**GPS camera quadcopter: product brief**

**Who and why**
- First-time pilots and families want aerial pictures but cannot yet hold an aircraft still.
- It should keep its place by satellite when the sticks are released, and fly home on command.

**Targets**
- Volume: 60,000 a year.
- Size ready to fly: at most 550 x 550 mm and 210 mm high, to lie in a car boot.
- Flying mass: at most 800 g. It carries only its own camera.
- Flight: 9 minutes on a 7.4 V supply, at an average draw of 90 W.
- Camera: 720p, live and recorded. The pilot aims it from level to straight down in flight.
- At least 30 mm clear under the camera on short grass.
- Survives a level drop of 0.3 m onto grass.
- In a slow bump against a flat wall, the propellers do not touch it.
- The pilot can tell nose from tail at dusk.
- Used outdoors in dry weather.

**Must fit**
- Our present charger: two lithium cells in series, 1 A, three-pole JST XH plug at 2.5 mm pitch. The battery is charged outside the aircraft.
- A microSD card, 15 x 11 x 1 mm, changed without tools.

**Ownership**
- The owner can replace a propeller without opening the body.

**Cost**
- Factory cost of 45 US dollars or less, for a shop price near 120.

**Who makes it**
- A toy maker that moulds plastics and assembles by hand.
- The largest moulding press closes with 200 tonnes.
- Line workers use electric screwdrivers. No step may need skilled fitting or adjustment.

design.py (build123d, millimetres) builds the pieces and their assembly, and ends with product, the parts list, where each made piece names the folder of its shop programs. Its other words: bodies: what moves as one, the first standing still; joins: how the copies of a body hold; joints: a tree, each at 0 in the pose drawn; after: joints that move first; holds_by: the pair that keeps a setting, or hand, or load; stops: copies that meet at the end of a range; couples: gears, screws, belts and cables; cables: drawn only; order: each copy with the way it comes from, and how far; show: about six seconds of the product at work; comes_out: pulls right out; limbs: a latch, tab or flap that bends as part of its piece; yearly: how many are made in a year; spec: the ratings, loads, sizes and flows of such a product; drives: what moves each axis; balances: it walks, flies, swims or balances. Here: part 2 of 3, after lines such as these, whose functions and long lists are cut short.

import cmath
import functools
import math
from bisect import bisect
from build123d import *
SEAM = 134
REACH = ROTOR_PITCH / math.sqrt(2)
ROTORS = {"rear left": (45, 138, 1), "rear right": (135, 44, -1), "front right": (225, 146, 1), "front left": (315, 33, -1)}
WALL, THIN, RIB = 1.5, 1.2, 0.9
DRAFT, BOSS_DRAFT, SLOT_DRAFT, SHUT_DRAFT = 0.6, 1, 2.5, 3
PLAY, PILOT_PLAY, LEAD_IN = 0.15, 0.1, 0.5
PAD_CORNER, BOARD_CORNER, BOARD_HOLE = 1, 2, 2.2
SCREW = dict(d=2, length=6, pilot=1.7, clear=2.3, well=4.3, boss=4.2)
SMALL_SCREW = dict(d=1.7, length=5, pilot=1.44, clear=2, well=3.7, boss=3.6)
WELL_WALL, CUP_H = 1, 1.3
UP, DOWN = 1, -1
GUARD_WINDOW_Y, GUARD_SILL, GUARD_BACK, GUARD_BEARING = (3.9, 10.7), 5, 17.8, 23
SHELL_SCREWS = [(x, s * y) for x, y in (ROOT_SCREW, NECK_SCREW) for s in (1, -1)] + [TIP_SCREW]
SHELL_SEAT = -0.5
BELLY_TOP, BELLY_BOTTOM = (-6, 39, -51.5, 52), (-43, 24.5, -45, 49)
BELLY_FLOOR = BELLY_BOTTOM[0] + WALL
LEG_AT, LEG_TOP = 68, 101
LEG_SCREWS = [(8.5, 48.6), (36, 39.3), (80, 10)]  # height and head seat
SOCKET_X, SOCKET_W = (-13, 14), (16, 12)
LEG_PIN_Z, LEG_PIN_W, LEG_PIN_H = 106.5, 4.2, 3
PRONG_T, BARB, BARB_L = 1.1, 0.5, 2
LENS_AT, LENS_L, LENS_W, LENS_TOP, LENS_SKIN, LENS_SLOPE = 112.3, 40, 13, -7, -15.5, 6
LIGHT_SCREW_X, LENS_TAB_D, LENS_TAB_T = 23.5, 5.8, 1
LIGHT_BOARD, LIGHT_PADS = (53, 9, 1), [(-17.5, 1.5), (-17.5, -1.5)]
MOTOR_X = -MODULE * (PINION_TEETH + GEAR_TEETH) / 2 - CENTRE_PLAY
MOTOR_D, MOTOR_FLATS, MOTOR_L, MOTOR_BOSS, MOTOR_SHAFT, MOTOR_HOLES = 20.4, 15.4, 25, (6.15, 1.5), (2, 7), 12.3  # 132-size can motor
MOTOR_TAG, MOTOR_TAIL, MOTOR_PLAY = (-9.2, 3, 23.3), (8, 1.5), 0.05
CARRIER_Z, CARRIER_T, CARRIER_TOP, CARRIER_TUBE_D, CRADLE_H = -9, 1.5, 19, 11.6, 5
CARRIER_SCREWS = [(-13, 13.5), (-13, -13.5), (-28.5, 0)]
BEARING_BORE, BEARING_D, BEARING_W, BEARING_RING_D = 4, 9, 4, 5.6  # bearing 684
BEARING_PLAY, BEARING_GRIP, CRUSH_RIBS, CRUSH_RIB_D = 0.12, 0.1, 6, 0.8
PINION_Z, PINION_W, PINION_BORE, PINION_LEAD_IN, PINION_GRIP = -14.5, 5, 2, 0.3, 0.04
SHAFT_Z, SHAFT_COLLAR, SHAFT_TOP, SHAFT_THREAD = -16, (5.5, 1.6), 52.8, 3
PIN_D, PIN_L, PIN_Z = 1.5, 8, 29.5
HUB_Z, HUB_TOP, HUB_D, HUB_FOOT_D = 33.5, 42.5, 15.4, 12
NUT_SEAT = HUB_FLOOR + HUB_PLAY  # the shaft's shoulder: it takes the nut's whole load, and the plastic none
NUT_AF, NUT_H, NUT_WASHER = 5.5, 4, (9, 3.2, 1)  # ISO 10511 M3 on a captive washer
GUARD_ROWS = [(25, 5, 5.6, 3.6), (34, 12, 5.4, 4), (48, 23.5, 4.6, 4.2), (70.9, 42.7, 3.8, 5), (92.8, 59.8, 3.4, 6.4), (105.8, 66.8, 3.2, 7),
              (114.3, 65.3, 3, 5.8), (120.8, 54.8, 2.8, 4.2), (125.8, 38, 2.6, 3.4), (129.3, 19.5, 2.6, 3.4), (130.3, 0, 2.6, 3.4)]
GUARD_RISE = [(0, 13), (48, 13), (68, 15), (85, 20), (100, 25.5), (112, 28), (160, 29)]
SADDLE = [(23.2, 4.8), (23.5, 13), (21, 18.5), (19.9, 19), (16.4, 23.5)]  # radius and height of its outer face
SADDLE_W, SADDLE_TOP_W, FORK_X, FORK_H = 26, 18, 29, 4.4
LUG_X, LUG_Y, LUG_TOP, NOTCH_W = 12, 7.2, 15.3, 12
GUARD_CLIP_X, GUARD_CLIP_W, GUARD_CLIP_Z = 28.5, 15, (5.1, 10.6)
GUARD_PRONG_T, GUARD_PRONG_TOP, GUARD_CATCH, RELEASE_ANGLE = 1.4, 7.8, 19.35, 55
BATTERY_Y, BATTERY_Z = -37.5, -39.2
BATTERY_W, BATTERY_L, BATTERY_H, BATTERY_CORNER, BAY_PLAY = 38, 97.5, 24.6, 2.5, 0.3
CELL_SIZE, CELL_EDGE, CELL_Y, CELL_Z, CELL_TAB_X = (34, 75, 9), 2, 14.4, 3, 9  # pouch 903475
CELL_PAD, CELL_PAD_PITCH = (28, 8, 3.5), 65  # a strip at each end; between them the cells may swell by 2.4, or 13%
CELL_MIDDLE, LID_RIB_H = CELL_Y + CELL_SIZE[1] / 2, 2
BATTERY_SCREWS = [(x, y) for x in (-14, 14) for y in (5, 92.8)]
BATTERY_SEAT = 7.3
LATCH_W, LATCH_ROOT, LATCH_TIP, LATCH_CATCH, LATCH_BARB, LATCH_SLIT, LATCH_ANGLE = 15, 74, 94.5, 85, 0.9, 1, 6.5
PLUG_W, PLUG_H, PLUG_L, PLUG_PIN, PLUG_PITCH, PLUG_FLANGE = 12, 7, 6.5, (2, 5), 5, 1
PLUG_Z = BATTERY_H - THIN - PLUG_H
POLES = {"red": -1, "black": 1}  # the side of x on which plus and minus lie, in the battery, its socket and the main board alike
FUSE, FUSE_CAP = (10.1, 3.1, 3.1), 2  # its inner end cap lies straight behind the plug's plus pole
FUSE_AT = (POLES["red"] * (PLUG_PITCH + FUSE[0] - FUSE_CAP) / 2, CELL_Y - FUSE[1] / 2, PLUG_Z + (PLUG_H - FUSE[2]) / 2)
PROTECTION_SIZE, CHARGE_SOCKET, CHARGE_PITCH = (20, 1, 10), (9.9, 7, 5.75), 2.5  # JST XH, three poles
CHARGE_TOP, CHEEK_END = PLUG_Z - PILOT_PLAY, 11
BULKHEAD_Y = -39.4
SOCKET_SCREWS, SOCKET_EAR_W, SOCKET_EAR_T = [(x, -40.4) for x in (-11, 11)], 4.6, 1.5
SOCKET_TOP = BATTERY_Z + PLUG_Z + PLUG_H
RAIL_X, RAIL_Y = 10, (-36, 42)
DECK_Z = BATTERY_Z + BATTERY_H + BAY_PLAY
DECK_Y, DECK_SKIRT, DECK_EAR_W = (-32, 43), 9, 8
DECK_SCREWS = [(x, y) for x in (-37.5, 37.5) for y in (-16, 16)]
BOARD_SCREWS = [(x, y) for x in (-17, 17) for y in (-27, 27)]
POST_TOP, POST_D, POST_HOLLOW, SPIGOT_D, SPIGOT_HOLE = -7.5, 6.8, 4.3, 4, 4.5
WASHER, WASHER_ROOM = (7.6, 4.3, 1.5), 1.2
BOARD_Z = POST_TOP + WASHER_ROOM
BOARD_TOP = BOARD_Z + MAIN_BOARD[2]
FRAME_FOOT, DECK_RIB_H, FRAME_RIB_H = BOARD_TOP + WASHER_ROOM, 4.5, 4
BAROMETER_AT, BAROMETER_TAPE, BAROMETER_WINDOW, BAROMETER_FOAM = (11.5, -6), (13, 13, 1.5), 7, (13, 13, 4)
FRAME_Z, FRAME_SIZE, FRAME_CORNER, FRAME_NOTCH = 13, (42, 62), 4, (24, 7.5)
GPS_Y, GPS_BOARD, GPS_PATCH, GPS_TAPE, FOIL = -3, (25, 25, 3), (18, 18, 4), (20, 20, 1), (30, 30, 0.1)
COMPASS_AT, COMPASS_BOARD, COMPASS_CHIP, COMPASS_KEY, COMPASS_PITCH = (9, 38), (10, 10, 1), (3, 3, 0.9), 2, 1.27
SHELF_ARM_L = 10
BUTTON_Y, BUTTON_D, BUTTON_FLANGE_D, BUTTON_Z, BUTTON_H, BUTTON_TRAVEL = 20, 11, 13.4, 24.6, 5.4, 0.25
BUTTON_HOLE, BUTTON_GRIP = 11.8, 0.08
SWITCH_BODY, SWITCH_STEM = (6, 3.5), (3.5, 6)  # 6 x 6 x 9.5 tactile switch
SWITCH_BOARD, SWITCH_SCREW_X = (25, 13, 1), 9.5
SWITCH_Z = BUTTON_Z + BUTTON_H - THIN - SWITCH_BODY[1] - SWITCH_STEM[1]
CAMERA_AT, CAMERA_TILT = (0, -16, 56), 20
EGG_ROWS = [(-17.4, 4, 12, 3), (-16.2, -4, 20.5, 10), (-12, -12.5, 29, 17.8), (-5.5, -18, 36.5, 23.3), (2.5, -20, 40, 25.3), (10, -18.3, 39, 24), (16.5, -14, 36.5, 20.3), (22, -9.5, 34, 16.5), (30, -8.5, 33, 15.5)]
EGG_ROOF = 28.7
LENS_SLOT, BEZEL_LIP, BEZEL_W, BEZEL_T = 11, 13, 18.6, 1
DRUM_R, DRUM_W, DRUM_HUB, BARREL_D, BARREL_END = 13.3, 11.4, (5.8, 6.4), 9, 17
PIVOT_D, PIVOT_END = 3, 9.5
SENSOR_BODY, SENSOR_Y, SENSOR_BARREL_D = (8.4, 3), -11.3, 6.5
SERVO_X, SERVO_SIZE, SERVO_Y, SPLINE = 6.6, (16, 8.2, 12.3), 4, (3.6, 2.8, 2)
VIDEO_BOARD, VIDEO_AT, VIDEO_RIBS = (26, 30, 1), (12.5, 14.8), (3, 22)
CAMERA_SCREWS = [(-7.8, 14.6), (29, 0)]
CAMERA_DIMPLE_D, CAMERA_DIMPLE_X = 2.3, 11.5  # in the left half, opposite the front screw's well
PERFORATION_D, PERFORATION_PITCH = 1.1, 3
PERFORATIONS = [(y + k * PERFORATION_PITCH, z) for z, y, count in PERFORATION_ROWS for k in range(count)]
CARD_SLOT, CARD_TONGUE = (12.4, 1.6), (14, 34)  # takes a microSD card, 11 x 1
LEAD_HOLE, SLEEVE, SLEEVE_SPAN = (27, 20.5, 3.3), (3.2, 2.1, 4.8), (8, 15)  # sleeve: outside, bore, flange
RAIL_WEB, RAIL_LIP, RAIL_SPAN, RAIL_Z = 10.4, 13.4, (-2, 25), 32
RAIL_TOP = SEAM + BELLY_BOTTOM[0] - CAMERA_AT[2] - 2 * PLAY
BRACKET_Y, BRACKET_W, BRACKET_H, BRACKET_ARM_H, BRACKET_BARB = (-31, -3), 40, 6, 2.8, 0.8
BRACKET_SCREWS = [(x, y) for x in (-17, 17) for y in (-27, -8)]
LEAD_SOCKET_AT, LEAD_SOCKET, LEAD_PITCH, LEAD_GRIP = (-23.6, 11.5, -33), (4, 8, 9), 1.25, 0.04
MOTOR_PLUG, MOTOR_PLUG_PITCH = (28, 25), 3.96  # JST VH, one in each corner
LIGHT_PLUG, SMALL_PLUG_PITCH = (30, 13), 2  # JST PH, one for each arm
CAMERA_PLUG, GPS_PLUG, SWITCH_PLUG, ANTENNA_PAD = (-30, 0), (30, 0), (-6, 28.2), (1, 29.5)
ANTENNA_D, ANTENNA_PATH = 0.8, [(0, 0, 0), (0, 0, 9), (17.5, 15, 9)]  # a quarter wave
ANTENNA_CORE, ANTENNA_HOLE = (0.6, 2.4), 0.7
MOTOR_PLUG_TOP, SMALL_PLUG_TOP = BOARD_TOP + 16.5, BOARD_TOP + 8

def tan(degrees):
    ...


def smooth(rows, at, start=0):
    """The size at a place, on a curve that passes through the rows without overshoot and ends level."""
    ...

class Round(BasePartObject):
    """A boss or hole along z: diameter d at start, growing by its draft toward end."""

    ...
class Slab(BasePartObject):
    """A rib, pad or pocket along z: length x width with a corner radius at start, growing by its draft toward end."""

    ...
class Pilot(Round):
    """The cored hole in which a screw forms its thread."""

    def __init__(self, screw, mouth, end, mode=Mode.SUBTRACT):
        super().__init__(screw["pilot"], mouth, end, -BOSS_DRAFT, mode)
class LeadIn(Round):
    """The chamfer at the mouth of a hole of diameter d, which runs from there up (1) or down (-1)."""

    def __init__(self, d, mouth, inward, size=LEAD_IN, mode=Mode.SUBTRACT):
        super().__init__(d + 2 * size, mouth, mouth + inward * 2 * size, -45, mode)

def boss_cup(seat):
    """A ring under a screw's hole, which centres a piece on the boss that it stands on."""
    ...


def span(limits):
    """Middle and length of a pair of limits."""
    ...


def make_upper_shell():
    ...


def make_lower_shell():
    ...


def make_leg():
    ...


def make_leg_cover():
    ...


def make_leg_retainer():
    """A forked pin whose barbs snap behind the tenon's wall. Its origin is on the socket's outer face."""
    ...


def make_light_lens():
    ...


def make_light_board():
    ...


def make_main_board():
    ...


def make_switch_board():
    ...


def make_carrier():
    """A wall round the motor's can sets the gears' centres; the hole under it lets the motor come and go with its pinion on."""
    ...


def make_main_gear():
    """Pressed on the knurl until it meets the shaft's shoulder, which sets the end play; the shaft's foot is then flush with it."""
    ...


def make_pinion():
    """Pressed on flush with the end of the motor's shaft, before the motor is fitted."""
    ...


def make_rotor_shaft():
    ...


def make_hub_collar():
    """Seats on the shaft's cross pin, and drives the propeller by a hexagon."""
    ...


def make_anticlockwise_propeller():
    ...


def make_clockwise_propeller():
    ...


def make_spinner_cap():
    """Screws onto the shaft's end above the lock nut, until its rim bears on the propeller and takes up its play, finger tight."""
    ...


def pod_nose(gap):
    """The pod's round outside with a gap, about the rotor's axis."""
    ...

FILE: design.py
def guard_loop():
    rows = GUARD_ROWS + [(x, -y, w, h) for x, y, w, h in GUARD_ROWS[-2::-1]]
    path = Edge.make_spline([Vector(x, y) for x, y, _, _ in rows])
    places = [path.param_at_point(Vector(x, y)) for x, y, _, _ in rows]
    sections = []
    for k in range(2 * len(rows) - 1):
        at = (places[k // 2] + places[(k + 1) // 2]) / 2
        width, height = [smooth([(place, row[i]) for place, row in zip(places, rows)], at) for i in (2, 3)]
        middle, across = path @ at, (path % at).cross(Vector(0, 0, 1))
        points = []
        for a, b in ((1, 0), (0.76, 0.76), (0, 1), (-0.76, 0.76), (-1, 0), (-0.76, -0.76), (0, -1), (0.76, -0.76)):
            point = middle + across * (a * width / 2)
            points.append(point + Vector(0, 0, smooth(GUARD_RISE, point.X) + b * height / 2))
        sections.append(Wire([Edge.make_spline(points[2:] + points[:2], periodic=True, parameters=list(range(9)))]))
    return Solid.make_loft(sections)


@functools.cache
def make_guard():
    """A loop on a saddle. Two lugs plug into the pod's front windows; the retainer keeps the saddle on the pod."""
    low, high, level = SADDLE[0][1], SADDLE[-1][1], GUARD_RISE[0][1]
    with BuildPart() as saddle:
        with BuildSketch(Plane.XZ):
            Polygon((0, low), *SADDLE, (0, high), align=None)
        revolve(axis=Axis.Z)
        with BuildSketch(Plane.YZ):
            half = [(SADDLE_W / 2 - 0.3, low), (SADDLE_W / 2, level), (SADDLE_TOP_W / 2, high)]
            Polygon(*half, *[(-y, z) for y, z in half[::-1]], align=None)
        extrude(amount=30, mode=Mode.INTERSECT)
        with Locations((FORK_X - 5, 0)):
            Slab(10, 2 * GUARD_ROWS[1][1] - 5, level, level + FORK_H / 2, -8, 3)
            Slab(10, 2 * GUARD_ROWS[1][1] - 5, level, level - FORK_H / 2, -8, 3)
        add(pod_nose(0.05), mode=Mode.SUBTRACT)
        with Locations((20, 0)):
            Slab(12, NOTCH_W, GUARD_PRONG_TOP + 0.3, low, mode=Mode.SUBTRACT)
    with BuildPart() as lugs:
        (y, width), (z, height) = span((LUG_Y, GUARD_WINDOW_Y[1] - 0.1)), span((GUARD_SILL + 0.05, LUG_TOP))
        with Locations(*[Plane.YZ.location * Pos(s * y, z) for s in (1, -1)]):
            Slab(width, height, 23, LUG_X - 2, -DRAFT)
        chamfer(lugs.edges().group_by(Axis.X)[0], LEAD_IN)
        Round(2 * SADDLE[0][0] - 1.5, 0, high, 0, Mode.INTERSECT)
    with BuildPart() as guard:
        add([saddle.part, lugs.part, guard_loop()])
    return guard.part


@functools.cache
def make_guard_retainer():
    """A ribbed clip whose two prongs snap behind the post between the pod's front windows; a firm pull lifts them over their ramps."""
    (low, high), back, inner = GUARD_CLIP_Z, GUARD_CLIP_X - WALL, GUARD_WINDOW_Y[0] + 0.1
    barb = BARB + 0.1
    crest = GUARD_CATCH + 0.1 - barb / tan(RELEASE_ANGLE)
    with BuildPart() as clip:
        for end, lean in ((high, 1), (low, 12)):
            with BuildPart():
                with Locations((GUARD_CLIP_X - 6, 0)):
                    Slab(12, GUARD_CLIP_W, GUARD_PRONG_TOP, end, -lean, 1.5)
                    Slab(12 - 2 * WALL, NOTCH_W, GUARD_PRONG_TOP, end, mode=Mode.SUBTRACT)
                with Locations((GUARD_CLIP_X - 0.5, 0)), GridLocations(0, 2.8, 1, 4):
                    Slab(2, 1.3, GUARD_PRONG_TOP, end, -3, 0.4)
                Round(2 * SADDLE[1][0] - 0.2, GUARD_PRONG_TOP, end, 2, Mode.SUBTRACT)
        with BuildSketch(Plane.XY.offset(low)):
            Polygon((back + 0.3, inner), (back + 0.3, inner + GUARD_PRONG_T), (crest - 1.5, inner + GUARD_PRONG_T),
                    (crest - 1.5, inner + 0.3), (crest, inner - barb), (GUARD_CATCH + 0.1, inner), align=None)
            mirror(about=Plane.XZ)
        extrude(amount=GUARD_PRONG_TOP - low, dir=(0, 0, 1))
    return clip.part


# ---------------------------------------------------------------- Battery
def plug_notch():
    """The way through the front wall for the plug, and under it for the charging socket."""
    with BuildPart() as notch:
        Slab(PLUG_W + 2 * PLAY, 2 * THIN + 1, PLUG_Z, BATTERY_H - THIN, SHUT_DRAFT)
        Slab(CHARGE_SOCKET[0] + 2 * PLAY, 2 * THIN + 1, CHARGE_TOP - CHARGE_SOCKET[2], PLUG_Z, SHUT_DRAFT)
    return notch.part


@functools.cache
def make_battery_tray():
    top = BATTERY_H - THIN
    with BuildPart() as cheeks:  # slots in them hold the plug's flange and the protection board against push and pull
        with Locations(*[(s * (PLUG_W / 2 + PLAY + RIB / 2), span((THIN - 0.2, CHEEK_END))[0]) for s in (1, -1)]):
            Slab(RIB, span((THIN - 0.2, CHEEK_END))[1], top - 0.2, THIN)
        with Locations((0, THIN + PLUG_FLANGE / 2 + PILOT_PLAY - 1)):
            Slab(BATTERY_W, PLUG_FLANGE + 2 * PILOT_PLAY + 2, PLUG_Z, top, BOSS_DRAFT, mode=Mode.SUBTRACT)
        with Locations((0, CHARGE_SOCKET[1] + PROTECTION_SIZE[1] / 2)):
            Slab(BATTERY_W, PROTECTION_SIZE[1] + 2 * PILOT_PLAY, CHARGE_TOP - PROTECTION_SIZE[2], top, mode=Mode.SUBTRACT)
        with Locations((0, CHEEK_END)):
            Slab(BATTERY_W, 2 * (CHEEK_END - CHARGE_SOCKET[1] - PROTECTION_SIZE[1] / 2), CHARGE_TOP - 2, top, mode=Mode.SUBTRACT)
    with BuildPart() as tray:
        with Locations((0, BATTERY_L / 2)):
            Slab(BATTERY_W, BATTERY_L, top, 0, -DRAFT, BATTERY_CORNER)
            chamfer(tray.faces().sort_by(Axis.Z)[0].edges(), LEAD_IN)
            Slab(BATTERY_W - 2 * THIN, BATTERY_L - 2 * THIN, top, THIN, -DRAFT, BATTERY_CORNER - THIN, Mode.SUBTRACT)
        with Locations(*[(s * x, CELL_MIDDLE) for s in (1, -1) for x in (RAIL_X, CELL_SIZE[0] / 2 - CELL_EDGE - RIB / 2)]):
            Slab(RIB, CELL_SIZE[1] - 4, CELL_Z, THIN)
        with Locations(*[(s * (CELL_SIZE[0] / 2 - 0.8), CELL_Y - 0.9) for s in (1, -1)]):  # stop the cells' front corners
            Slab(4, RIB, CELL_Z + 1.8 * CELL_SIZE[2], THIN)
        with Locations(*[(x + math.copysign(2.2, x), y) for x, y in BATTERY_SCREWS]):
            Slab(4.4, RIB, BATTERY_SEAT - 1.5, THIN)
        with Locations(*BATTERY_SCREWS):
            Round(SMALL_SCREW["boss"], BATTERY_SEAT - 1, THIN)
            Pilot(SMALL_SCREW, BATTERY_SEAT, BATTERY_SEAT - SMALL_SCREW["length"] - 0.7)
        add(plug_notch(), mode=Mode.SUBTRACT)
        add(cheeks.part)
        with BuildSketch():  # the slit that frees the latch
            with Locations((0, LATCH_ROOT)):
                Rectangle(LATCH_W + 2 * LATCH_SLIT, LATCH_TIP - LATCH_ROOT + LATCH_SLIT, align=(Align.CENTER, Align.MIN))
                Rectangle(LATCH_W, LATCH_TIP - LATCH_ROOT, align=(Align.CENTER, Align.MIN), mode=Mode.SUBTRACT)
        extrude(amount=THIN, mode=Mode.SUBTRACT)
        with BuildSketch(Plane.YZ):  # barb and thumb pad
            Polygon((LATCH_CATCH - 4, 0), (LATCH_CATCH, -LATCH_BARB), (LATCH_CATCH, 0), align=None)
            Polygon((LATCH_TIP - 4.5, 0), (LATCH_TIP - 3.5, -LATCH_BARB), (LATCH_TIP - 1, -LATCH_BARB), (LATCH_TIP - 0.5, 0), align=None)
        extrude(amount=LATCH_W / 2 - 1, both=True)
    return tray.part


@functools.cache
def make_battery_lid():
    under = BATTERY_H - THIN
    with BuildPart() as lid:
        with Locations((0, BATTERY_L / 2)):
            Slab(BATTERY_W, BATTERY_L, under, BATTERY_H, -3, BATTERY_CORNER)
        chamfer(lid.faces().sort_by(Axis.Z)[-1].edges(), LEAD_IN)
        with Locations(*[(s * (BATTERY_W / 2 - THIN - PLAY - RIB / 2), BATTERY_L / 2) for s in (1, -1)]):  # locate and stiffen the lid
            Slab(RIB, BATTERY_L - 18, under, under - LID_RIB_H, -DRAFT)
        x, y = BATTERY_SCREWS[-1]
        with Locations((0, y)):  # stops the latch before it reaches the cell
            Slab(2 * x, RIB, BATTERY_SEAT, under)
            Slab(LATCH_W - 3, RIB, (y - LATCH_ROOT) * tan(LATCH_ANGLE) + THIN + 0.05, BATTERY_SEAT)
        with Locations(*BATTERY_SCREWS):
            Round(SMALL_SCREW["well"] + 2 * WELL_WALL, BATTERY_SEAT - 1, under)
            Round(SMALL_SCREW["well"], BATTERY_SEAT, BATTERY_H, mode=Mode.SUBTRACT)
            Round(SMALL_SCREW["clear"], 0, BATTERY_H, 0, Mode.SUBTRACT)
    return lid.part


def pad(size):
    """A die-cut pad of foam."""
    with BuildPart() as foam:
        Slab(size[0], size[1], 0, size[2], 0, PAD_CORNER)
    return foam.part


def make_cell_pad():
    return pad(CELL_PAD)


def make_gps_tape():
    return pad(GPS_TAPE)


def make_barometer_tape():
    """A frame of double-sided foam tape round the barometer, half as high again as it is. It carries the dry foam clear of the sensor's port."""
    with BuildPart() as frame:
        add(pad(BAROMETER_TAPE))
        Slab(BAROMETER_WINDOW, BAROMETER_WINDOW, 0, BAROMETER_TAPE[2], 0, PAD_CORNER, Mode.SUBTRACT)
    return frame.part


def make_barometer_foam():
    return pad(BAROMETER_FOAM)


def make_soft_washer():
    with BuildPart() as washer:
        Round(WASHER[0], 0, WASHER[2], 0)
        Round(WASHER[1], 0, WASHER[2], 0, Mode.SUBTRACT)
    return washer.part


# ---------------------------------------------------------------- Deck, GPS frame and button
@functools.cache
def make_deck():
    """Roofs and guides the battery, and carries the main board, which floats on four spigots between soft washers."""
    top, inner, (middle, length) = DECK_Z + THIN, BATTERY_W / 2 + BAY_PLAY, span(DECK_Y)
    with BuildPart() as deck:
        with BuildSketch(Plane.XY.offset(DECK_Z)):
            with Locations((0, middle)):
                RectangleRounded(2 * (inner + THIN) + 1, length, 1.5)
            with Locations(*[(0, y) for x, y in DECK_SCREWS if x > 0]):
                SlotCenterToCenter(2 * DECK_SCREWS[-1][0], DECK_EAR_W)
            with Locations(*DECK_SCREWS):
                Circle(SCREW["clear"] / 2, mode=Mode.SUBTRACT)
            with GridLocations(8, 0, 3, 1):
                SlotOverall(26, 4, rotation=90, mode=Mode.SUBTRACT)
        extrude(amount=THIN)
        with Locations(*[(s * (inner + THIN / 2), middle + 2) for s in (1, -1)]):
            Slab(THIN, length - 8, DECK_Z, DECK_Z - DECK_SKIRT, -DRAFT)
        with Locations(DECK_SCREWS[0], DECK_SCREWS[-1]):
            add(boss_cup(DECK_Z))
        with Locations(*[(0, y) for x, y in DECK_SCREWS if x > 0]):
            Slab(2 * DECK_SCREWS[-1][0] - 7, RIB, top + DECK_RIB_H, top)
        with Locations(*BOARD_SCREWS):
            Round(POST_D, POST_TOP, top)
            Round(SPIGOT_D, FRAME_FOOT, POST_TOP)
            Round(POST_HOLLOW, POST_TOP - WALL, DECK_Z, mode=Mode.SUBTRACT)
            Pilot(SCREW, FRAME_FOOT, POST_TOP - WALL)
    return deck.part


def compass_outline(play):
    """Plan of the compass's board, or of its pocket. One corner is cut, so that it goes in one way only."""
    with BuildSketch() as outline:
        Rectangle(COMPASS_BOARD[0] + 2 * play, COMPASS_BOARD[1] + 2 * play)
        chamfer(outline.vertices().group_by(Axis.X)[0].sort_by(Axis.Y)[-1], COMPASS_KEY + 2 * play * (1 - tan(22.5)))
    return outline.sketch


def compass_shelf():
    """A tray whose rim squares the compass to the airframe"""
    floor, rim = FRAME_Z + THIN, FRAME_Z + THIN + COMPASS_BOARD[2]
    with BuildPart() as shelf:
        extrude(Pos(0, 0, FRAME_Z) * compass_outline(PILOT_PLAY + THIN), rim - FRAME_Z, taper=BOSS_DRAFT)
        fillet(shelf.edges().filter_by(lambda edge: abs((edge % 0).Z) > 0.9), THIN)
        extrude(Pos(0, 0, floor) * compass_outline(PILOT_PLAY), rim - floor, mode=Mode.SUBTRACT)
        chamfer(shelf.faces().sort_by(Axis.Z)[-1].inner_wires()[0].edges(), 0.4)
    return shelf.part


@functools.cache
def make_gps_frame():
    """A table over the main board, with a shelf for the compass. Its hollow legs are screwed hard onto the deck's spigots."""
    top, (arm_x, arm_w) = FRAME_Z + THIN, span((FRAME_NOTCH[0] / 2, FRAME_SIZE[0] / 2))
    with BuildPart() as frame:
        Slab(*FRAME_SIZE, FRAME_Z, top, 0, FRAME_CORNER)
        with Locations((arm_x, FRAME_SIZE[1] / 2)):  # carries the shelf, beside the notch
            Slab(arm_w, 2 * SHELF_ARM_L, FRAME_Z, top, 0, FRAME_CORNER)
        with Locations(*BOARD_SCREWS):
            Round(SCREW["well"] + 2 * WELL_WALL, FRAME_FOOT, FRAME_Z)
            Round(SCREW["well"], FRAME_FOOT + THIN, top, mode=Mode.SUBTRACT)
            Round(SCREW["clear"], FRAME_FOOT, top, 0, Mode.SUBTRACT)
        with Locations(*[(x, 0) for x, y in BOARD_SCREWS if y > 0]):
            Slab(RIB, 2 * BOARD_SCREWS[-1][1] - SCREW["well"] - 1, FRAME_Z - FRAME_RIB_H, FRAME_Z)
        with Locations(*[(0, BUTTON_Y + s * SCREW["boss"] / 2) for s in (1, -1)]):  # take the push on the button
            Slab(2 * BOARD_SCREWS[-1][0], RIB, FRAME_Z - FRAME_RIB_H + 0.3, FRAME_Z)
        with Locations(*[(s * SWITCH_SCREW_X, BUTTON_Y) for s in (1, -1)]):
            Round(SCREW["boss"], SWITCH_Z - SWITCH_BOARD[2], top)
            Pilot(SCREW, SWITCH_Z, FRAME_Z)
        with Locations((0, FRAME_SIZE[1] / 2)):  # open to the edge: the switch's lead drops through, and is plugged in from above
            Slab(FRAME_NOTCH[0], 2 * FRAME_NOTCH[1], FRAME_Z, top, 0, 2, Mode.SUBTRACT)
        with Locations(COMPASS_AT):
            add(compass_shelf())
    return frame.part


@functools.cache
def make_power_button():
    """Crush ribs grip the switch's stem, so that it stands fast while the upper shell comes down over it."""
    bore = SWITCH_STEM[0] + 2 * PILOT_PLAY
    with BuildPart() as button:
        Round(BUTTON_FLANGE_D, 0, THIN, 0)
        Round(BUTTON_D, THIN, BUTTON_H, -BOSS_DRAFT)
        fillet(button.edges().sort_by(Axis.Z)[-1], 1)
        Round(BUTTON_D - 2 * THIN, 0, BUTTON_H - THIN, -BOSS_DRAFT, Mode.SUBTRACT)
        Round(bore + 2 * WELL_WALL, 0, BUTTON_H - THIN)
        Round(bore, 0, BUTTON_H - THIN, 0, Mode.SUBTRACT)
        with PolarLocations((SWITCH_STEM[0] - BUTTON_GRIP + CRUSH_RIB_D) / 2, CRUSH_RIBS):
            Round(CRUSH_RIB_D, 0, BUTTON_H - THIN, 0)
        LeadIn(bore - 0.4, 0, UP, 0.4)
    return button.part


# ---------------------------------------------------------------- Camera
@functools.cache
def egg(inset=0):
    """The camera's housing as a solid, set in from its skin."""
    with BuildPart() as body:
        for k, (z, front, back, half) in enumerate(EGG_ROWS):
            a, b = EGG_ROWS[max(k - 1, 0)], EGG_ROWS[min(k + 1, len(EGG_ROWS) - 1)]
            slope = math.atan2(b[3] - a[3], b[0] - a[0])
            with BuildSketch(Plane((0, (front + back) / 2, z + inset * math.sin(slope)), (0, 1, 0), (0, 0, 1))):
                Ellipse((back - front) / 2 - inset * math.cos(slope), half - inset * math.cos(slope))
        loft()
    return body.part


def under_roof(drop):
    """All below the housing's roof, which slopes from the middle to both sides by the draft."""
    with BuildPart() as below:
        with BuildSketch(Plane.XZ):
            eaves = EGG_ROOF - drop - 40 * tan(1)
            Polygon((-40, -40), (40, -40), (40, eaves), (0, EGG_ROOF - drop), (-40, eaves), align=None)
        extrude(amount=60, both=True)
    return below.part


@functools.cache
def lens_way(width):
    """The lens's path from level to straight down, with round ends."""
    with BuildPart() as way:
        with Locations((0, width / 2, width / 2)):
            Box(width, 35, 35, align=(Align.CENTER, Align.MAX, Align.MAX))
        fillet([edge for edge in way.edges() if edge.center().Y > width / 2 - 0.1 or edge.center().Z > width / 2 - 0.1 if min(edge.center().Y, edge.center().Z) > -20], width / 2 - 0.3)
    return way.part


def sideways(side, y, z):
    """A place in the camera's middle plane, with z pointing to that side."""
    return Plane((0, y, z), (0, 1, 0), (side, 0, 0)).location


@functools.cache
def camera_body(inset):
    """The housing with its neck, or the room in them."""
    middle, length = span(RAIL_SPAN)
    with BuildPart() as body:
        add(egg(inset))
        add(under_roof(inset), mode=Mode.INTERSECT)
        with Locations(*[sideways(side, middle, (EGG_ROOF - 3 + RAIL_TOP - inset) / 2) for side in (1, -1)]):
            Slab(length - 2 * inset, RAIL_TOP - inset - EGG_ROOF + 3, 0, RAIL_WEB - inset, -DRAFT)
    return body.part


@functools.cache
def camera_wells():
    with BuildPart() as wells:
        with Locations(*[sideways(-1, y, z) for y, z in CAMERA_SCREWS]):
            Round(SMALL_SCREW["well"], THIN, 30)
            Round(SMALL_SCREW["clear"], 0, THIN, 0)
    return wells.part


def camera_dimple():
    with BuildPart() as dimple:
        with Locations(sideways(1, *CAMERA_SCREWS[0])):
            Round(CAMERA_DIMPLE_D, CAMERA_DIMPLE_X, 30)
    return dimple.part


def card_slot(side):
    with BuildPart() as slot:
        with Locations(sideways(side, 36, VIDEO_AT[1] - CARD_SLOT[1] / 2)):
            Slab(10, CARD_SLOT[1], CARD_SLOT[0] / 2, 0, SHUT_DRAFT)
    return slot.part


def camera_half(side, fittings, holes):
    """One half of the housing with its rail, about the fittings that stand in it."""
    y, z = VIDEO_AT
    with BuildPart() as ribs:  # hold the video board by its notches
        with Locations(*[sideways(side, rib, z + VIDEO_BOARD[2] / 2) for rib in VIDEO_RIBS]):
            Slab(RIB, 4, VIDEO_BOARD[0] / 2 - 2.5, 30)
            Slab(4, VIDEO_BOARD[2] + 0.1, 0, VIDEO_BOARD[0] / 2 - 0.9, 0, mode=Mode.SUBTRACT)
    with BuildPart() as room:
        add(camera_body(WALL))
        add([ribs.part, fittings], mode=Mode.SUBTRACT)
    with BuildPart() as half:
        add(camera_body(0))
        with Locations(sideways(side, span(RAIL_SPAN)[0], (RAIL_Z + RAIL_TOP) / 2)):
            Slab(span(RAIL_SPAN)[1] + 0.1, RAIL_TOP - RAIL_Z + 0.1, 0, RAIL_LIP, -DRAFT)
        add(room.part, mode=Mode.SUBTRACT)
        split(bisect_by=Plane((0, 0, 0), z_dir=(side, 0, 0)))
        with BuildPart(mode=Mode.SUBTRACT):
            add([lens_way(BEZEL_LIP + 0.1), card_slot(side), holes])
            with Locations(*[sideways(side, y, z) for y, z in PERFORATIONS]):
                Round(PERFORATION_D, 5, 25, 0)
    return half.part


@functools.cache
def make_left_camera_half():
    """The half with the servo's pocket and the screws' bosses."""
    length, width, height = SERVO_SIZE
    with BuildPart() as fittings:
        with Locations(sideways(1, SERVO_Y, 0)):
            Slab(length + 2 * (RIB + PLAY) + 0.3, width + 2 * (RIB + PLAY) + 0.3, SERVO_X + 4, 30)
            Slab(length + 2 * PLAY + 0.3, width + 2 * PLAY + 0.3, SERVO_X + 4, 30, -DRAFT, mode=Mode.SUBTRACT)
            Slab(length + 1, RIB, SERVO_X + height, 30)
        with Locations(*[sideways(1, y, z) for y, z in CAMERA_SCREWS]):
            Round(SMALL_SCREW["boss"], -1, 30)
    with BuildPart() as pilots:
        with Locations(*[sideways(1, y, z) for y, z in CAMERA_SCREWS]):
            Pilot(SMALL_SCREW, 0, 8, Mode.ADD)
        add(camera_dimple())
    return camera_half(1, fittings.part, pilots.part)


@functools.cache
def make_right_camera_half():
    """The half with the pivot's bearing, the screws' wells and the lead's hole."""
    with BuildPart() as fittings:
        with Locations(sideways(-1, 0, 0)):
            Round(PIVOT_D + 2 * THIN + 0.4, DRUM_HUB[1] + 0.2, 30)
            Round(PIVOT_D + 0.35, DRUM_HUB[1], 30, -BOSS_DRAFT, Mode.SUBTRACT)
        with Locations(*[sideways(-1, y, z) for y, z in CAMERA_SCREWS]):
            Round(SMALL_SCREW["well"] + 2 * WELL_WALL, -1, 30)
        with Locations(sideways(-1, *LEAD_HOLE[:2])):
            Round(LEAD_HOLE[2] + 2 * WELL_WALL, SLEEVE_SPAN[0], 30)
    with BuildPart() as holes:
        add(camera_wells())
        with Locations(sideways(-1, *LEAD_HOLE[:2])):
            Round(LEAD_HOLE[2], 5, 25, 0)
    return camera_half(-1, fittings.part, holes.part)


@functools.cache
def make_bezel():
    """Lines the lens's slot, and lies on the housing round it."""
    with BuildPart() as housing:
        add(egg())
        add(lens_way(BEZEL_LIP), mode=Mode.SUBTRACT)
    with BuildPart() as bezel:
        add(egg(-BEZEL_T))
        add(lens_way(BEZEL_W), mode=Mode.INTERSECT)
        add(housing.part, mode=Mode.SUBTRACT)
        add(egg(1), mode=Mode.SUBTRACT)
        add(lens_way(LENS_SLOT), mode=Mode.SUBTRACT)
    return bezel.part


def spline_outline(play):
    with BuildSketch() as outline:
        Circle(SPLINE[0] / 2 + play)
        Rectangle(SPLINE[0] + 1, SPLINE[1] + 2 * play, mode=Mode.INTERSECT)
    return outline.sketch


def drum_socket():
    """The hole for the servo's shaft in the drum's side, with its lead-in."""
    with BuildPart() as socket:
        extrude(Plane.YZ.offset(DRUM_W / 2 - THIN - 0.3) * spline_outline(0.03), DRUM_HUB[1] - DRUM_W / 2 + THIN + 0.3)
        extrude(Plane.YZ.offset(DRUM_HUB[1]) * spline_outline(0.43), -0.6, taper=45)
    return socket.part


def drum_body(inset):
    with BuildPart() as body:
        with Locations(Plane.YZ):
            Round(2 * (DRUM_R - inset), -10, 10, 0)
        with Locations(Plane.XZ):
            Slab(DRUM_W - 2 * inset, 40, 0, 20, -DRAFT, mode=Mode.INTERSECT)
    return body.part


@functools.cache
def make_lens_drum():
    """Carries the image sensor, looks along -y, and closes the slot behind the bezel."""
    with BuildPart() as drum:
        add(drum_body(0))
        with Locations(Plane.XZ):
            Round(BARREL_D, BARREL_END, 5)
        add(drum_body(THIN), mode=Mode.SUBTRACT)
        with Locations(sideways(1, 0, 0), sideways(-1, 0, 0)):
            Round(DRUM_HUB[0], DRUM_W / 2 - THIN, DRUM_HUB[1], 0)
        with Locations(sideways(-1, 0, 0)):
            Round(PIVOT_D, DRUM_HUB[1], PIVOT_END - 0.4, 0)
            Round(PIVOT_D, PIVOT_END - 0.4, PIVOT_END, -45)
        with Locations(Plane.XZ):
            Round(SENSOR_BARREL_D + 0.1, -SENSOR_Y, BARREL_END, mode=Mode.SUBTRACT)
        add(drum_socket(), mode=Mode.SUBTRACT)
    return drum.part


@functools.cache
def make_camera_bracket():
    """Screwed under the belly. The camera's rails slide in from the rear, and two arms snap behind them."""
    (middle, length), ledge = span(BRACKET_Y), CAMERA_AT[2] + RAIL_Z - SEAM - BELLY_BOTTOM[0] - 0.05
    front, back = [CAMERA_AT[1] + y for y in RAIL_SPAN]
    side = RAIL_LIP + PLAY
    with BuildPart() as bracket:
        with Locations((0, middle)):
            Slab(BRACKET_W, length, 0, -BRACKET_H, -3, 3)
        with Locations((0, front + 20)):
            Slab(2 * side, 40 + 2 * PLAY, ledge, 0, mode=Mode.SUBTRACT)
            Slab(2 * (RAIL_WEB + PLAY), 40 + 2 * PLAY, -BRACKET_H, 0, mode=Mode.SUBTRACT)
        mouth, web = BRACKET_Y[1], RAIL_WEB + PLAY
        with BuildSketch(Plane.YZ):  # ramps lead the rails onto the ledges, and the neck between them
            Polygon((mouth - LEAD_IN, ledge), (mouth, ledge - LEAD_IN), (mouth, ledge), align=None)
        extrude(amount=side - 0.1, both=True, mode=Mode.SUBTRACT)
        with BuildSketch():
            Polygon((web - LEAD_IN, mouth - 2 * LEAD_IN), (web + LEAD_IN, mouth), (-web - LEAD_IN, mouth), (LEAD_IN - web, mouth - 2 * LEAD_IN), align=None)
        extrude(amount=-BRACKET_H, mode=Mode.SUBTRACT)
        with Locations((0, (BRACKET_Y[0] + front) / 2 - 0.1)):  # cores out the front
            Slab(2 * side, front - BRACKET_Y[0] - 2 * WALL - 0.6, -BRACKET_H + WALL, 0, radius=1, mode=Mode.SUBTRACT)
        with Locations(*[(x, middle + 0.5) for x, y in BRACKET_SCREWS[::2]]):
            Slab(3, 12, -BRACKET_H + WALL, 0, radius=1, mode=Mode.SUBTRACT)
        with BuildSketch():
            root, catch = BRACKET_Y[1] - 1, back + 2 * PLAY
            Polygon((side + 0.1, root), (side + 0.1 + WALL, root), (side + 0.1 + WALL, catch + 3), (side + 0.4, catch + 3), (RAIL_LIP - BRACKET_BARB, catch), (side + 0.1, catch), align=None)
            mirror(about=Plane.YZ)
        extrude(amount=BRACKET_ARM_H, dir=(0, 0, -1))
        with Locations(*BRACKET_SCREWS):
            Pilot(SCREW, 0, -BRACKET_H + 0.9)
    return bracket.part


# ---------------------------------------------------------------- Bought parts
def make_screw(d, length, head_d, head_h, point):
    """A pan head screw with a cross recess."""
    with BuildPart() as screw:
        with BuildSketch(Plane.XZ):
            tip = [(d / 10, -length), (d / 2, 0.8 * d - length)] if point else [(0.38 * d, -length), (d / 2, 0.12 * d - length)]
            Polygon((0, -length), *tip, (d / 2, 0), (head_d / 2, 0), (head_d / 2, 0.55 * head_h), (head_d / 3, head_h), (0, head_h), align=None)
        revolve(axis=Axis.Z)
        with PolarLocations(0, 2, 0, 180):
            Slab(d, d / 4, head_h, head_h / 2, 0, mode=Mode.SUBTRACT)
    return screw.part


def make_tapping_screw(kind):
    return make_screw(kind["d"], kind["length"], 1.9 * kind["d"], 0.83 * kind["d"], True)


def make_ring(outer, inner, height):
    with BuildPart() as ring:
        Round(outer, 0, height, 0)
        Round(inner, 0, height, 0, Mode.SUBTRACT)
    return ring.part


def make_cross_pin():
    with BuildPart() as pin:
        Round(PIN_D, 0, PIN_L, 0)
        chamfer(pin.edges().filter_by(GeomType.CIRCLE), 0.15)
    return pin.part


def make_lock_nut():
    """The nut and its captive washer are drawn as one"""
    thick = NUT_WASHER[2]
    with BuildPart() as nut:
        with BuildSketch(Plane.XY.offset(thick)):
            RegularPolygon(NUT_AF / 2, 6, major_radius=False)
        extrude(amount=0.7 * NUT_H)
        Round(NUT_AF - 0.2, thick, thick + NUT_H, 0)
        Round(SHAFT_THREAD, thick, thick + NUT_H, 0, Mode.SUBTRACT)
        add(make_ring(*NUT_WASHER))
    return nut.part


def make_motor_can():
    """Its front face lies on z = 0, and its shaft points down. The shaft's other end shows in the tail, for the press to bear on."""
    with BuildPart() as can:
        Round(MOTOR_D, 0, MOTOR_L, 0)
        Slab(MOTOR_FLATS, 30, 0, MOTOR_L, 0, mode=Mode.INTERSECT)
        Round(MOTOR_BOSS[0], 0, -MOTOR_BOSS[1], 0)
        Round(MOTOR_TAIL[0], MOTOR_L, MOTOR_L + MOTOR_TAIL[1], 0)
        x, y, z = MOTOR_TAG
        with Locations((x + 1, y, z), (x + 1, -y, z)):
            Box(3, 1.8, 0.4)
        Round(MOTOR_SHAFT[0] + 0.04, -MOTOR_BOSS[1], MOTOR_L + MOTOR_TAIL[1], 0, Mode.SUBTRACT)
        Round(13.6, 3.4, MOTOR_L - 4.9, 0, Mode.SUBTRACT)
        with Locations(*[(0, s * MOTOR_HOLES / 2) for s in (1, -1)]):
            Round(2, 0, 3, 0, Mode.SUBTRACT)
    return can.part


def make_motor_armature():
    with BuildPart() as armature:
        Round(MOTOR_SHAFT[0], -MOTOR_SHAFT[1], MOTOR_L + MOTOR_TAIL[1], 0)
        Round(MOTOR_SHAFT[0] + PINION_GRIP, -MOTOR_SHAFT[1], PINION_W - MOTOR_SHAFT[1], 0)  # knurled for the pinion
        Round(13, 3.5, MOTOR_L - 5, 0)
    return armature.part


def make_block(size):
    with BuildPart() as block:
        Slab(size[0], size[1], 0, size[2], 0)
    return block.part


def make_cell():
    with BuildPart() as cell:
        add(make_block(CELL_SIZE))
        fillet(cell.edges().filter_by(Axis.Y), CELL_EDGE)
    return cell.part


def make_protection_board():
    """An upright board with its top edge on z = 0. The mouth of its charging socket lies on y = 0."""
    (width, thick, height), (across, deep, high) = PROTECTION_SIZE, CHARGE_SOCKET
    with BuildPart() as module:
        with Locations((0, deep + thick / 2)):
            Slab(width, thick, 0, -height, 0)
        with Locations(Plane.XZ.location * Pos(0, -height / 2)):  # its chips
            Slab(across, height - 3, -deep - thick, -deep - thick - 1, 0)
        with Locations(Plane.XZ.location * Pos(0, -high / 2)):
            Slab(across, high, 0, -deep, 0)
            Slab(across - 1.6, high - 1.6, 0, 1.5 - deep, 0, mode=Mode.SUBTRACT)
            with GridLocations(CHARGE_PITCH, 0, 3, 1):
                Slab(0.64, 0.64, -1, 1.5 - deep, 0)
    return module.part

def make_gps_module():
    with BuildPart() as module:
        Slab(*GPS_BOARD[:2], 0, GPS_BOARD[2], 0, 1)
        Slab(*GPS_PATCH[:2], GPS_BOARD[2], GPS_BOARD[2] + GPS_PATCH[2], 0, 2)
    return module.part


def make_compass_module():
    with BuildPart() as module:
        extrude(compass_outline(0), COMPASS_BOARD[2])
        Slab(*COMPASS_CHIP[:2], COMPASS_BOARD[2], COMPASS_BOARD[2] + COMPASS_CHIP[2], 0)
    return module.part


def make_antenna():
    with BuildPart() as wire:
        with BuildLine():
            FilletPolyline(*ANTENNA_PATH, radius=3)
        with BuildSketch():
            Circle(ANTENNA_D / 2)
        sweep()
        Round(ANTENNA_CORE[0], 0, -ANTENNA_CORE[1], 0)  # the bared end, soldered through the board
    return wire.part


def make_battery_plug():
    """Its mating face lies on y = 0. Its flange stands between the tray's front wall and the two cheeks behind it."""
    with BuildPart() as plug:
        with Locations((0, PLUG_L / 2)):
            Slab(PLUG_W, PLUG_L, 0, PLUG_H, 0)
        with Locations((0, THIN + PILOT_PLAY + PLUG_FLANGE / 2)):
            Slab(PLUG_W + 3, PLUG_FLANGE, 0, PLUG_H, 0)
        with Locations(Plane.XZ.location * Pos(0, PLUG_H / 2)), GridLocations(PLUG_PITCH, 0, 2, 1):
            Round(PLUG_PIN[0] + 0.02, 0, -PLUG_PIN[1] - 0.5, 0, Mode.SUBTRACT)
    return plug.part


def make_battery_socket():
    """Its mating face lies on y = 0, two flanges straddle the bulkhead, and two ears are screwed down on it."""
    wall, (ear_x, ear_y) = BULKHEAD_Y - BATTERY_Y, SOCKET_SCREWS[1]
    with BuildPart() as socket:
        with Locations((0, -PLUG_L / 2)):
            Slab(PLUG_W, PLUG_L, 0, PLUG_H, 0)
        with Locations(*[(0, wall + s * (THIN / 2 + 0.2 + PLUG_FLANGE / 2)) for s in (1, -1)]):
            Slab(PLUG_W + 3, PLUG_FLANGE, 0, PLUG_H, 0)
        with BuildSketch(Plane((0, ear_y - BATTERY_Y, PLUG_H))):
            SlotCenterToCenter(2 * ear_x, SOCKET_EAR_W)
            with GridLocations(2 * ear_x, 0, 2, 1):
                Circle(SCREW["clear"] / 2, mode=Mode.SUBTRACT)
        extrude(amount=-SOCKET_EAR_T)
        with Locations(Plane.XZ.location * Pos(0, PLUG_H / 2)), GridLocations(PLUG_PITCH, 0, 2, 1):
            Round(PLUG_PIN[0], 0, 0.7 - PLUG_PIN[1], 0)
            Round(PLUG_PIN[0], 0.7 - PLUG_PIN[1], -PLUG_PIN[1], -45)
    return socket.part


def make_lead_socket():
    with BuildPart() as socket:
        Slab(*LEAD_SOCKET[:2], 0, -LEAD_SOCKET[2], 0)
        Slab(LEAD_SOCKET[0] + 1.6, LEAD_SOCKET[1] + 1.6, 0, 1, 0)
        Slab(LEAD_SOCKET[0] - 1.2, LEAD_SOCKET[1] - 1.2, -2, -LEAD_SOCKET[2], 0, mode=Mode.SUBTRACT)
    return socket.part


def make_lead_plug():
    with BuildPart() as plug:
        Slab(LEAD_SOCKET[0] - 1.2 + LEAD_GRIP, LEAD_SOCKET[1] - 1.2 + LEAD_GRIP, -2, -LEAD_SOCKET[2], 0)
        Slab(LEAD_SOCKET[0] - 0.4, LEAD_SOCKET[1] - 0.4, -LEAD_SOCKET[2], -LEAD_SOCKET[2] - 3, 0)
    return plug.part


def make_lead_sleeve():
    (outer, bore, flange), (seat, end) = SLEEVE, SLEEVE_SPAN
    with BuildPart() as sleeve:
        Round(flange, seat - 1, seat, 0)
        Round(outer, seat, end, 0)
        Round(bore, seat - 1, end, 0, Mode.SUBTRACT)
    return sleeve.part


def make_switch_body():
    with BuildPart() as body:
        Slab(SWITCH_BODY[0], SWITCH_BODY[0], 0, SWITCH_BODY[1], 0)
        Round(SWITCH_STEM[0] + 0.1, SWITCH_BODY[1] - 1.5 - BUTTON_TRAVEL, SWITCH_BODY[1], 0, Mode.SUBTRACT)
    return body.part


def make_switch_plunger():
    with BuildPart() as plunger:
        Round(SWITCH_STEM[0], SWITCH_BODY[1] - 1.5, SWITCH_BODY[1] + SWITCH_STEM[1], 0)
    return plunger.part


def make_image_sensor():
    with BuildPart() as sensor:
        with Locations(Plane.XZ):
            Slab(SENSOR_BODY[0], SENSOR_BODY[0], -SENSOR_Y, -SENSOR_Y - SENSOR_BODY[1], 0)
            Round(SENSOR_BARREL_D, -SENSOR_Y, BARREL_END - 0.4, 0)
            Round(2.5, BARREL_END - 1, BARREL_END, 55, Mode.SUBTRACT)
    return sensor.part


def make_servo_case():
    with BuildPart() as case:
        with Locations(sideways(1, SERVO_Y, 0)):
            Slab(*SERVO_SIZE[:2], SERVO_X, SERVO_X + SERVO_SIZE[2], 0, 0.5)
        with Locations(sideways(1, 0, 0)):
            Round(SPLINE[0] + 0.06, SERVO_X, SERVO_X + 5, 0, Mode.SUBTRACT)
    return case.part


def make_servo_output():
    with BuildPart() as output:
        with Locations(sideways(1, 0, 0)):
            Round(SPLINE[0], DRUM_HUB[1], SERVO_X + 5, 0)
        extrude(Plane.YZ.offset(DRUM_HUB[1]) * spline_outline(0), -SPLINE[2])
    return output.part


def make_video_board():
    (width, length, thick), (y, z) = VIDEO_BOARD, VIDEO_AT
    with BuildPart() as board:
        with Locations((0, y)):
            Slab(width, length, z, z + thick, 0, 2)
            Slab(12, 12, z + thick, z + thick + 1.6, 0)
        with Locations((0, CARD_TONGUE[1] - 7)):  # brings the card's holder up to the slot
            Slab(CARD_TONGUE[0], 14, z, z + thick, 0, 1)
            Slab(CARD_TONGUE[0] - 1, 14, z, z - CARD_SLOT[1], 0, 1)
        with Locations(*[(s * width / 2, rib) for s in (1, -1) for rib in VIDEO_RIBS]):
            Slab(2, RIB + 0.3, z, z + thick, 0, mode=Mode.SUBTRACT)
    return board.part


# ---------------------------------------------------------------- Places
AIRFRAME, FLIP = Pos(0, 0, SEAM), Rot(180, 0, 0)
ARMS = [AIRFRAME * Rot(0, 0, arm) for arm, _, _ in ROTORS.values()]
PODS = [arm * Pos(REACH, 0, 0) for arm in ARMS]
HEADS = [Pos(pod.position) * Rot(0, 0, blades) for pod, (_, blades, _) in zip(PODS, ROTORS.values())]
MOTORS = [pod * Pos(MOTOR_X, 0, CARRIER_Z + CARRIER_T) for pod in PODS]
LEGS = [arm * Pos(LEG_AT, 0, -SEAM) for arm in ARMS]
LIGHTS = [arm * Pos(LENS_AT, 0, LENS_TOP + LIGHT_BOARD[2]) for arm in ARMS]
BEARING_SEATS = [pod * Pos(0, 0, z) for pod in PODS for z in (CARRIER_Z, CARRIER_TOP - BEARING_W)]
BATTERY = AIRFRAME * Pos(0, BATTERY_Y, BATTERY_Z)
CAMERA = Pos(CAMERA_AT)
DRUM = CAMERA * Rot(CAMERA_TILT, 0, 0)
FOIL_SEAT = AIRFRAME * Pos(0, GPS_Y, FRAME_Z + THIN)
COMPASS_SEAT = AIRFRAME * Pos(*COMPASS_AT, FRAME_Z + THIN)
SWITCH = AIRFRAME * Pos(0, BUTTON_Y, SWITCH_Z) * Rot(0, 0, 180)
LEAD_SOCKET_SEAT = AIRFRAME * Pos(LEAD_SOCKET_AT)

if __name__ == "__main__":
    screw, small_screw = make_tapping_screw(SCREW), make_tapping_screw(SMALL_SCREW)
    motor_screw, can, armature = make_screw(2, 4, 4, 1.6, False), make_motor_can(), make_motor_armature()
    inner_ring, outer_ring = make_ring(BEARING_RING_D, BEARING_BORE, BEARING_W), make_ring(BEARING_D, BEARING_RING_D, BEARING_W)
    pin, nut, light_board, washer, cell = make_cross_pin(), make_lock_nut(), make_light_board(), make_soft_washer(), make_cell()
    cell_pad = make_cell_pad()
    assembly = Compound(children=[
        AIRFRAME * make_lower_shell(),  # Lower shell-1
        AIRFRAME * make_upper_shell(),  # Upper shell-1
        *[arm * Pos(x, y, SHELL_SEAT) * FLIP * screw for arm in ARMS for x, y in SHELL_SCREWS],  # Shell screw
        *[leg * make_leg() for leg in LEGS],  # Leg
        *[leg * make_leg_cover() for leg in LEGS],  # Leg cover
        *[leg * Pos(seat, 0, z) * Rot(0, -90, 0) * small_screw for leg in LEGS for z, seat in LEG_SCREWS],  # Leg screw
        *[leg * Pos(SOCKET_X[1] + 0.25, 0, LEG_PIN_Z) * make_leg_retainer() for leg in LEGS],  # Leg retainer
        *[arm * Pos(LENS_AT, 0, 0) * make_light_lens() for arm in ARMS],  # Light lens
        *[light * FLIP * light_board for light in LIGHTS[:2]],  # Rear light board
        *[light * FLIP * light_board for light in LIGHTS[2:]],  # Front light board
        *[light * Pos(s * LIGHT_SCREW_X, 0, 0) * screw for light in LIGHTS for s in (1, -1)],  # Light screw
        *[pod * make_carrier() for pod in PODS],  # Drive carrier
        *[pod * Pos(x, y, CARRIER_Z + CARRIER_T) * screw for pod in PODS for x, y in CARRIER_SCREWS],  # Carrier screw
        *[seat * outer_ring for seat in BEARING_SEATS],  # Bearing outer ring
        *[seat * inner_ring for seat in BEARING_SEATS],  # Bearing inner ring
        *[motor * can for motor in MOTORS],  # Motor can
        *[motor * armature for motor in MOTORS],  # Motor armature
        *[motor * Pos(0, s * MOTOR_HOLES / 2, -CARRIER_T) * FLIP * motor_screw for motor in MOTORS for s in (1, -1)],  # Motor screw, thread lock
        *[pod * Pos(MOTOR_X, 0, PINION_Z) * make_pinion() for pod in PODS],  # Pinion
        *[pod * make_main_gear() for pod in PODS],  # Main gear
        *[head * make_rotor_shaft() for head in HEADS],  # Rotor shaft
        *[head * Pos(-PIN_L / 2, 0, PIN_Z) * Rot(0, 90, 0) * pin for head in HEADS],  # Cross pin
        *[head * make_hub_collar() for head in HEADS],  # Hub collar
        *[head * make_anticlockwise_propeller() for head in HEADS[0::2]],  # Anticlockwise propeller
        *[head * make_clockwise_propeller() for head in HEADS[1::2]],  # Clockwise propeller
        *[head * Pos(0, 0, NUT_SEAT) * nut for head in HEADS],  # Lock nut
        *[head * Pos(0, 0, HUB_TOP) * make_spinner_cap() for head in HEADS],  # Spinner cap
        *[pod * make_guard() for pod in PODS],  # Guard
        *[pod * make_guard_retainer() for pod in PODS],  # Guard retainer
        BATTERY * Pos(0, 0, PLUG_Z) * make_battery_socket(),  # Battery socket-1
        *[AIRFRAME * Pos(x, y, SOCKET_TOP) * screw for x, y in SOCKET_SCREWS],  # Socket screw
        AIRFRAME * make_deck(),  # Deck-1
        *[AIRFRAME * Pos(x, y, DECK_Z + THIN) * screw for x, y in DECK_SCREWS],  # Deck screw
        *[AIRFRAME * Pos(x, y, z + (WASHER_ROOM - WASHER[2]) / 2) * washer for z in (POST_TOP, BOARD_TOP) for x, y in BOARD_SCREWS],  # Soft washer
        AIRFRAME * Pos(0, 0, BOARD_Z) * make_main_board(),  # Main board-1
        AIRFRAME * Pos(*ANTENNA_PAD, BOARD_TOP) * make_antenna(),  # Radio antenna-1
        AIRFRAME * Pos(*BAROMETER_AT, BOARD_TOP) * make_barometer_tape(),  # Barometer tape-1
        AIRFRAME * Pos(*BAROMETER_AT, BOARD_TOP + BAROMETER_TAPE[2]) * make_barometer_foam(),  # Barometer foam-1
        AIRFRAME * make_gps_frame(),  # GPS frame-1
        *[AIRFRAME * Pos(x, y, FRAME_FOOT + THIN) * screw for x, y in BOARD_SCREWS],  # Board screw
        FOIL_SEAT * make_block(FOIL),  # Shield foil-1
        FOIL_SEAT * Pos(0, 0, FOIL[2]) * make_gps_tape(),  # GPS foam tape-1
        FOIL_SEAT * Pos(0, 0, FOIL[2] + GPS_TAPE[2]) * make_gps_module(),  # GPS module-1
        COMPASS_SEAT * make_compass_module(),  # Compass module-1
        SWITCH * Pos(0, 0, -SWITCH_BOARD[2]) * make_switch_board(),  # Switch board-1
        *[SWITCH * Pos(s * SWITCH_SCREW_X, 0, 0) * screw for s in (1, -1)],  # Switch screw
        SWITCH * make_switch_body(),  # Switch body-1
        SWITCH * make_switch_plunger(),  # Switch plunger-1
        AIRFRAME * Pos(0, BUTTON_Y, BUTTON_Z) * make_power_button(),  # Power button-1
        BATTERY * make_battery_tray(),  # Battery tray-1
        BATTERY * make_battery_lid(),  # Battery lid-1
        *[BATTERY * Pos(x, y, BATTERY_SEAT) * small_screw for x, y in BATTERY_SCREWS],  # Battery screw
        *[BATTERY * Pos(0, CELL_MIDDLE, CELL_Z + k * CELL_SIZE[2]) * cell for k in range(2)],  # Cell
        *[BATTERY * Pos(0, CELL_MIDDLE + s * CELL_PAD_PITCH / 2, CELL_Z + 2 * CELL_SIZE[2]) * cell_pad for s in (-1, 1)],  # Cell foam
        BATTERY * Pos(0, 0, CHARGE_TOP) * make_protection_board(),  # Protection board-1
        BATTERY * Pos(0, 0, PLUG_Z) * make_battery_plug(),  # Battery plug-1
        BATTERY * Pos(FUSE_AT) * make_block(FUSE),  # Battery fuse-1
        AIRFRAME * Pos(0, 0, BELLY_BOTTOM[0]) * make_camera_bracket(),  # Camera bracket-1
        *[AIRFRAME * Pos(x, y, BELLY_FLOOR) * screw for x, y in BRACKET_SCREWS],  # Bracket screw
        LEAD_SOCKET_SEAT * make_lead_socket(),  # Camera socket-1
        LEAD_SOCKET_SEAT * make_lead_plug(),  # Camera plug-1
        CAMERA * make_left_camera_half(),  # Left camera half-1
        CAMERA * make_right_camera_half(),  # Right camera half-1
        *[CAMERA * sideways(-1, y, z) * Pos(0, 0, THIN) * small_screw for y, z in CAMERA_SCREWS],  # Camera screw
        CAMERA * sideways(-1, *LEAD_HOLE[:2]) * make_lead_sleeve(),  # Lead sleeve-1
        CAMERA * make_bezel(),  # Lens bezel-1
        CAMERA * make_video_board(),  # Video board-1
        CAMERA * make_servo_case(),  # Tilt servo case-1
        DRUM * make_servo_output(),  # Tilt servo output-1
        DRUM * make_lens_drum(),  # Lens drum-1
        DRUM * make_image_sensor(),  # Image sensor-1
    ])


# ---------------------------------------------------------------- The product
X, Y, Z = (1, 0, 0), (0, 1, 0), (0, 0, 1)
IN, BELOW = (-1, 0, 0), (0, 0, -1)
FOUR = range(1, 5)


def at(place, point=(0, 0, 0)):
    return [round(v, 3) for v in (place * Pos(point)).position]


def way(place, direction):
    return [round(v, 4) for v in ((place * Pos(direction)).position - place.position).normalized()]


def copies(name, count, group=1):
    """The names of one group of copies: the second group of three is 4, 5 and 6."""
    return [f"{name}-{count * (group - 1) + k + 1}" for k in range(count)]


def propeller(k):
    return f"{'Anticlockwise' if k % 2 else 'Clockwise'} propeller-{(k + 1) // 2}"


def light_board_of(k):
    return f"{'Rear' if k < 3 else 'Front'} light board-{(k - 1) % 2 + 1}"


def put(names, direction=None, travel=30):
    step = {"put": [names] if isinstance(names, str) else names}
    return dict(step, travel=travel, **{"from": list(direction)}) if direction else step


def cable(d, colour, *points, body="airframe"):
    """Each point is a place, a position in it and a direction; and a body, if it isn't the cable's."""
    return {"d": d, "finish": f"{colour} plastic", "through": [[own[0] if own else body, at(place, point), way(place, direction)] for place, point, direction, *own in points]}


def arm_leads(k):
    """The motor's pair and the light's pair of one arm."""
    arm, turn = ARMS[k], list(ROTORS.values())[k][2]
    sx, sy = [math.copysign(1, v) for v in way(arm, X)[:2]]
    hand, (tag_x, tag_y, tag_z) = sx * sy, MOTOR_TAG
    leads = []
    for s, colour in zip((1, -1), ("red", "blue") if turn < 0 else ("black", "white")):
        plug = (sx * (MOTOR_PLUG[0] - s * hand * MOTOR_PLUG_PITCH / 2), sy * MOTOR_PLUG[1])
        leads.append(cable(1.4, colour, (AIRFRAME, (*plug, BOARD_TOP), Z), (AIRFRAME, (*plug, MOTOR_PLUG_TOP), Z), (arm, (45, s * 1.5 - hand, 17), X), (arm, (78, s * 1.2, 2), X), (arm, (126, s * 1.2, 1), X),
                           (arm, (141, s * 2, 8), (1, 0, 1.1)), (MOTORS[k], (tag_x - 0.5, s * tag_y, tag_z), (1, 0, 0.3))))
    for s, colour in zip((1, -1), ("red", "black")):
        plug = (sx * LIGHT_PLUG[0], sy * (LIGHT_PLUG[1] + s * hand * SMALL_PLUG_PITCH / 2))
        leads.append(cable(0.9, colour, (AIRFRAME, (*plug, BOARD_TOP), Z), (AIRFRAME, (*plug, SMALL_PLUG_TOP), Z), (arm, (41, s * 0.8 - hand * 13, 8), X), (arm, (66, s * 0.8 - hand * 4, -2), X),
                           (arm, (89, s * 1.5, -1.5), X), (LIGHTS[k], (LIGHT_PADS[0][0], s * 1.5, 0), BELOW)))
    return leads


def cell_tab(k, colour):
    """Where the plus or the minus tab leaves the lower cell (0) or the upper (1)."""
    return POLES[colour] * CELL_TAB_X, CELL_Y, CELL_Z + (k + 0.5) * CELL_SIZE[2]


def battery_leads():
    """In the battery: the upper cell's plus goes through the fuse to the plug and the lower's minus straight there, a strap joins the other two tabs, and all three reach the protection board."""
    back, front = CHARGE_SOCKET[1] + PROTECTION_SIZE[1], (0, -1, 0)
    lead = lambda d, colour, *points: cable(d, colour, *[(BATTERY, *point) for point in points], body="battery")
    leads = [lead(0.2, "grey", (cell_tab(1, "black"), (-1, -0.2, -0.5)), (cell_tab(0, "red"), (-1, 0.2, -0.5))),
             lead(0.2, "grey", (cell_tab(1, "red"), front), ((FUSE_AT[0] + POLES["red"] * (FUSE[0] - FUSE_CAP) / 2, *FUSE_AT[1:]), Z)),  # the plus tab, bent up to the fuse's outer cap
             lead(0.8, "white", (cell_tab(0, "red"), (1, -1, 0)), ((0, back, CHARGE_TOP - PROTECTION_SIZE[2] + 0.7), front)),
             lead(0.5, "blue", ((0, CELL_Y, CHARGE_TOP), front), ((0, back, CHARGE_TOP - 0.7), front))]  # the thermistor's pair, drawn as one
    for k, (colour, side) in zip((1, 0), POLES.items()):
        x, _, z = tab = cell_tab(k, colour)
        pole, level = side * PLUG_PITCH / 2, PLUG_Z + PLUG_H / 2
        end = ((pole, CELL_Y - FUSE[1], level), Y) if k else (tab, (0.4 * side, 0.6, -1))
        leads += [lead(2.2, colour, ((pole, PLUG_L, level), Y), end),
                  lead(0.8, colour, (tab, front), ((x, back, z + 1 - 3 * k), front))]
    return leads
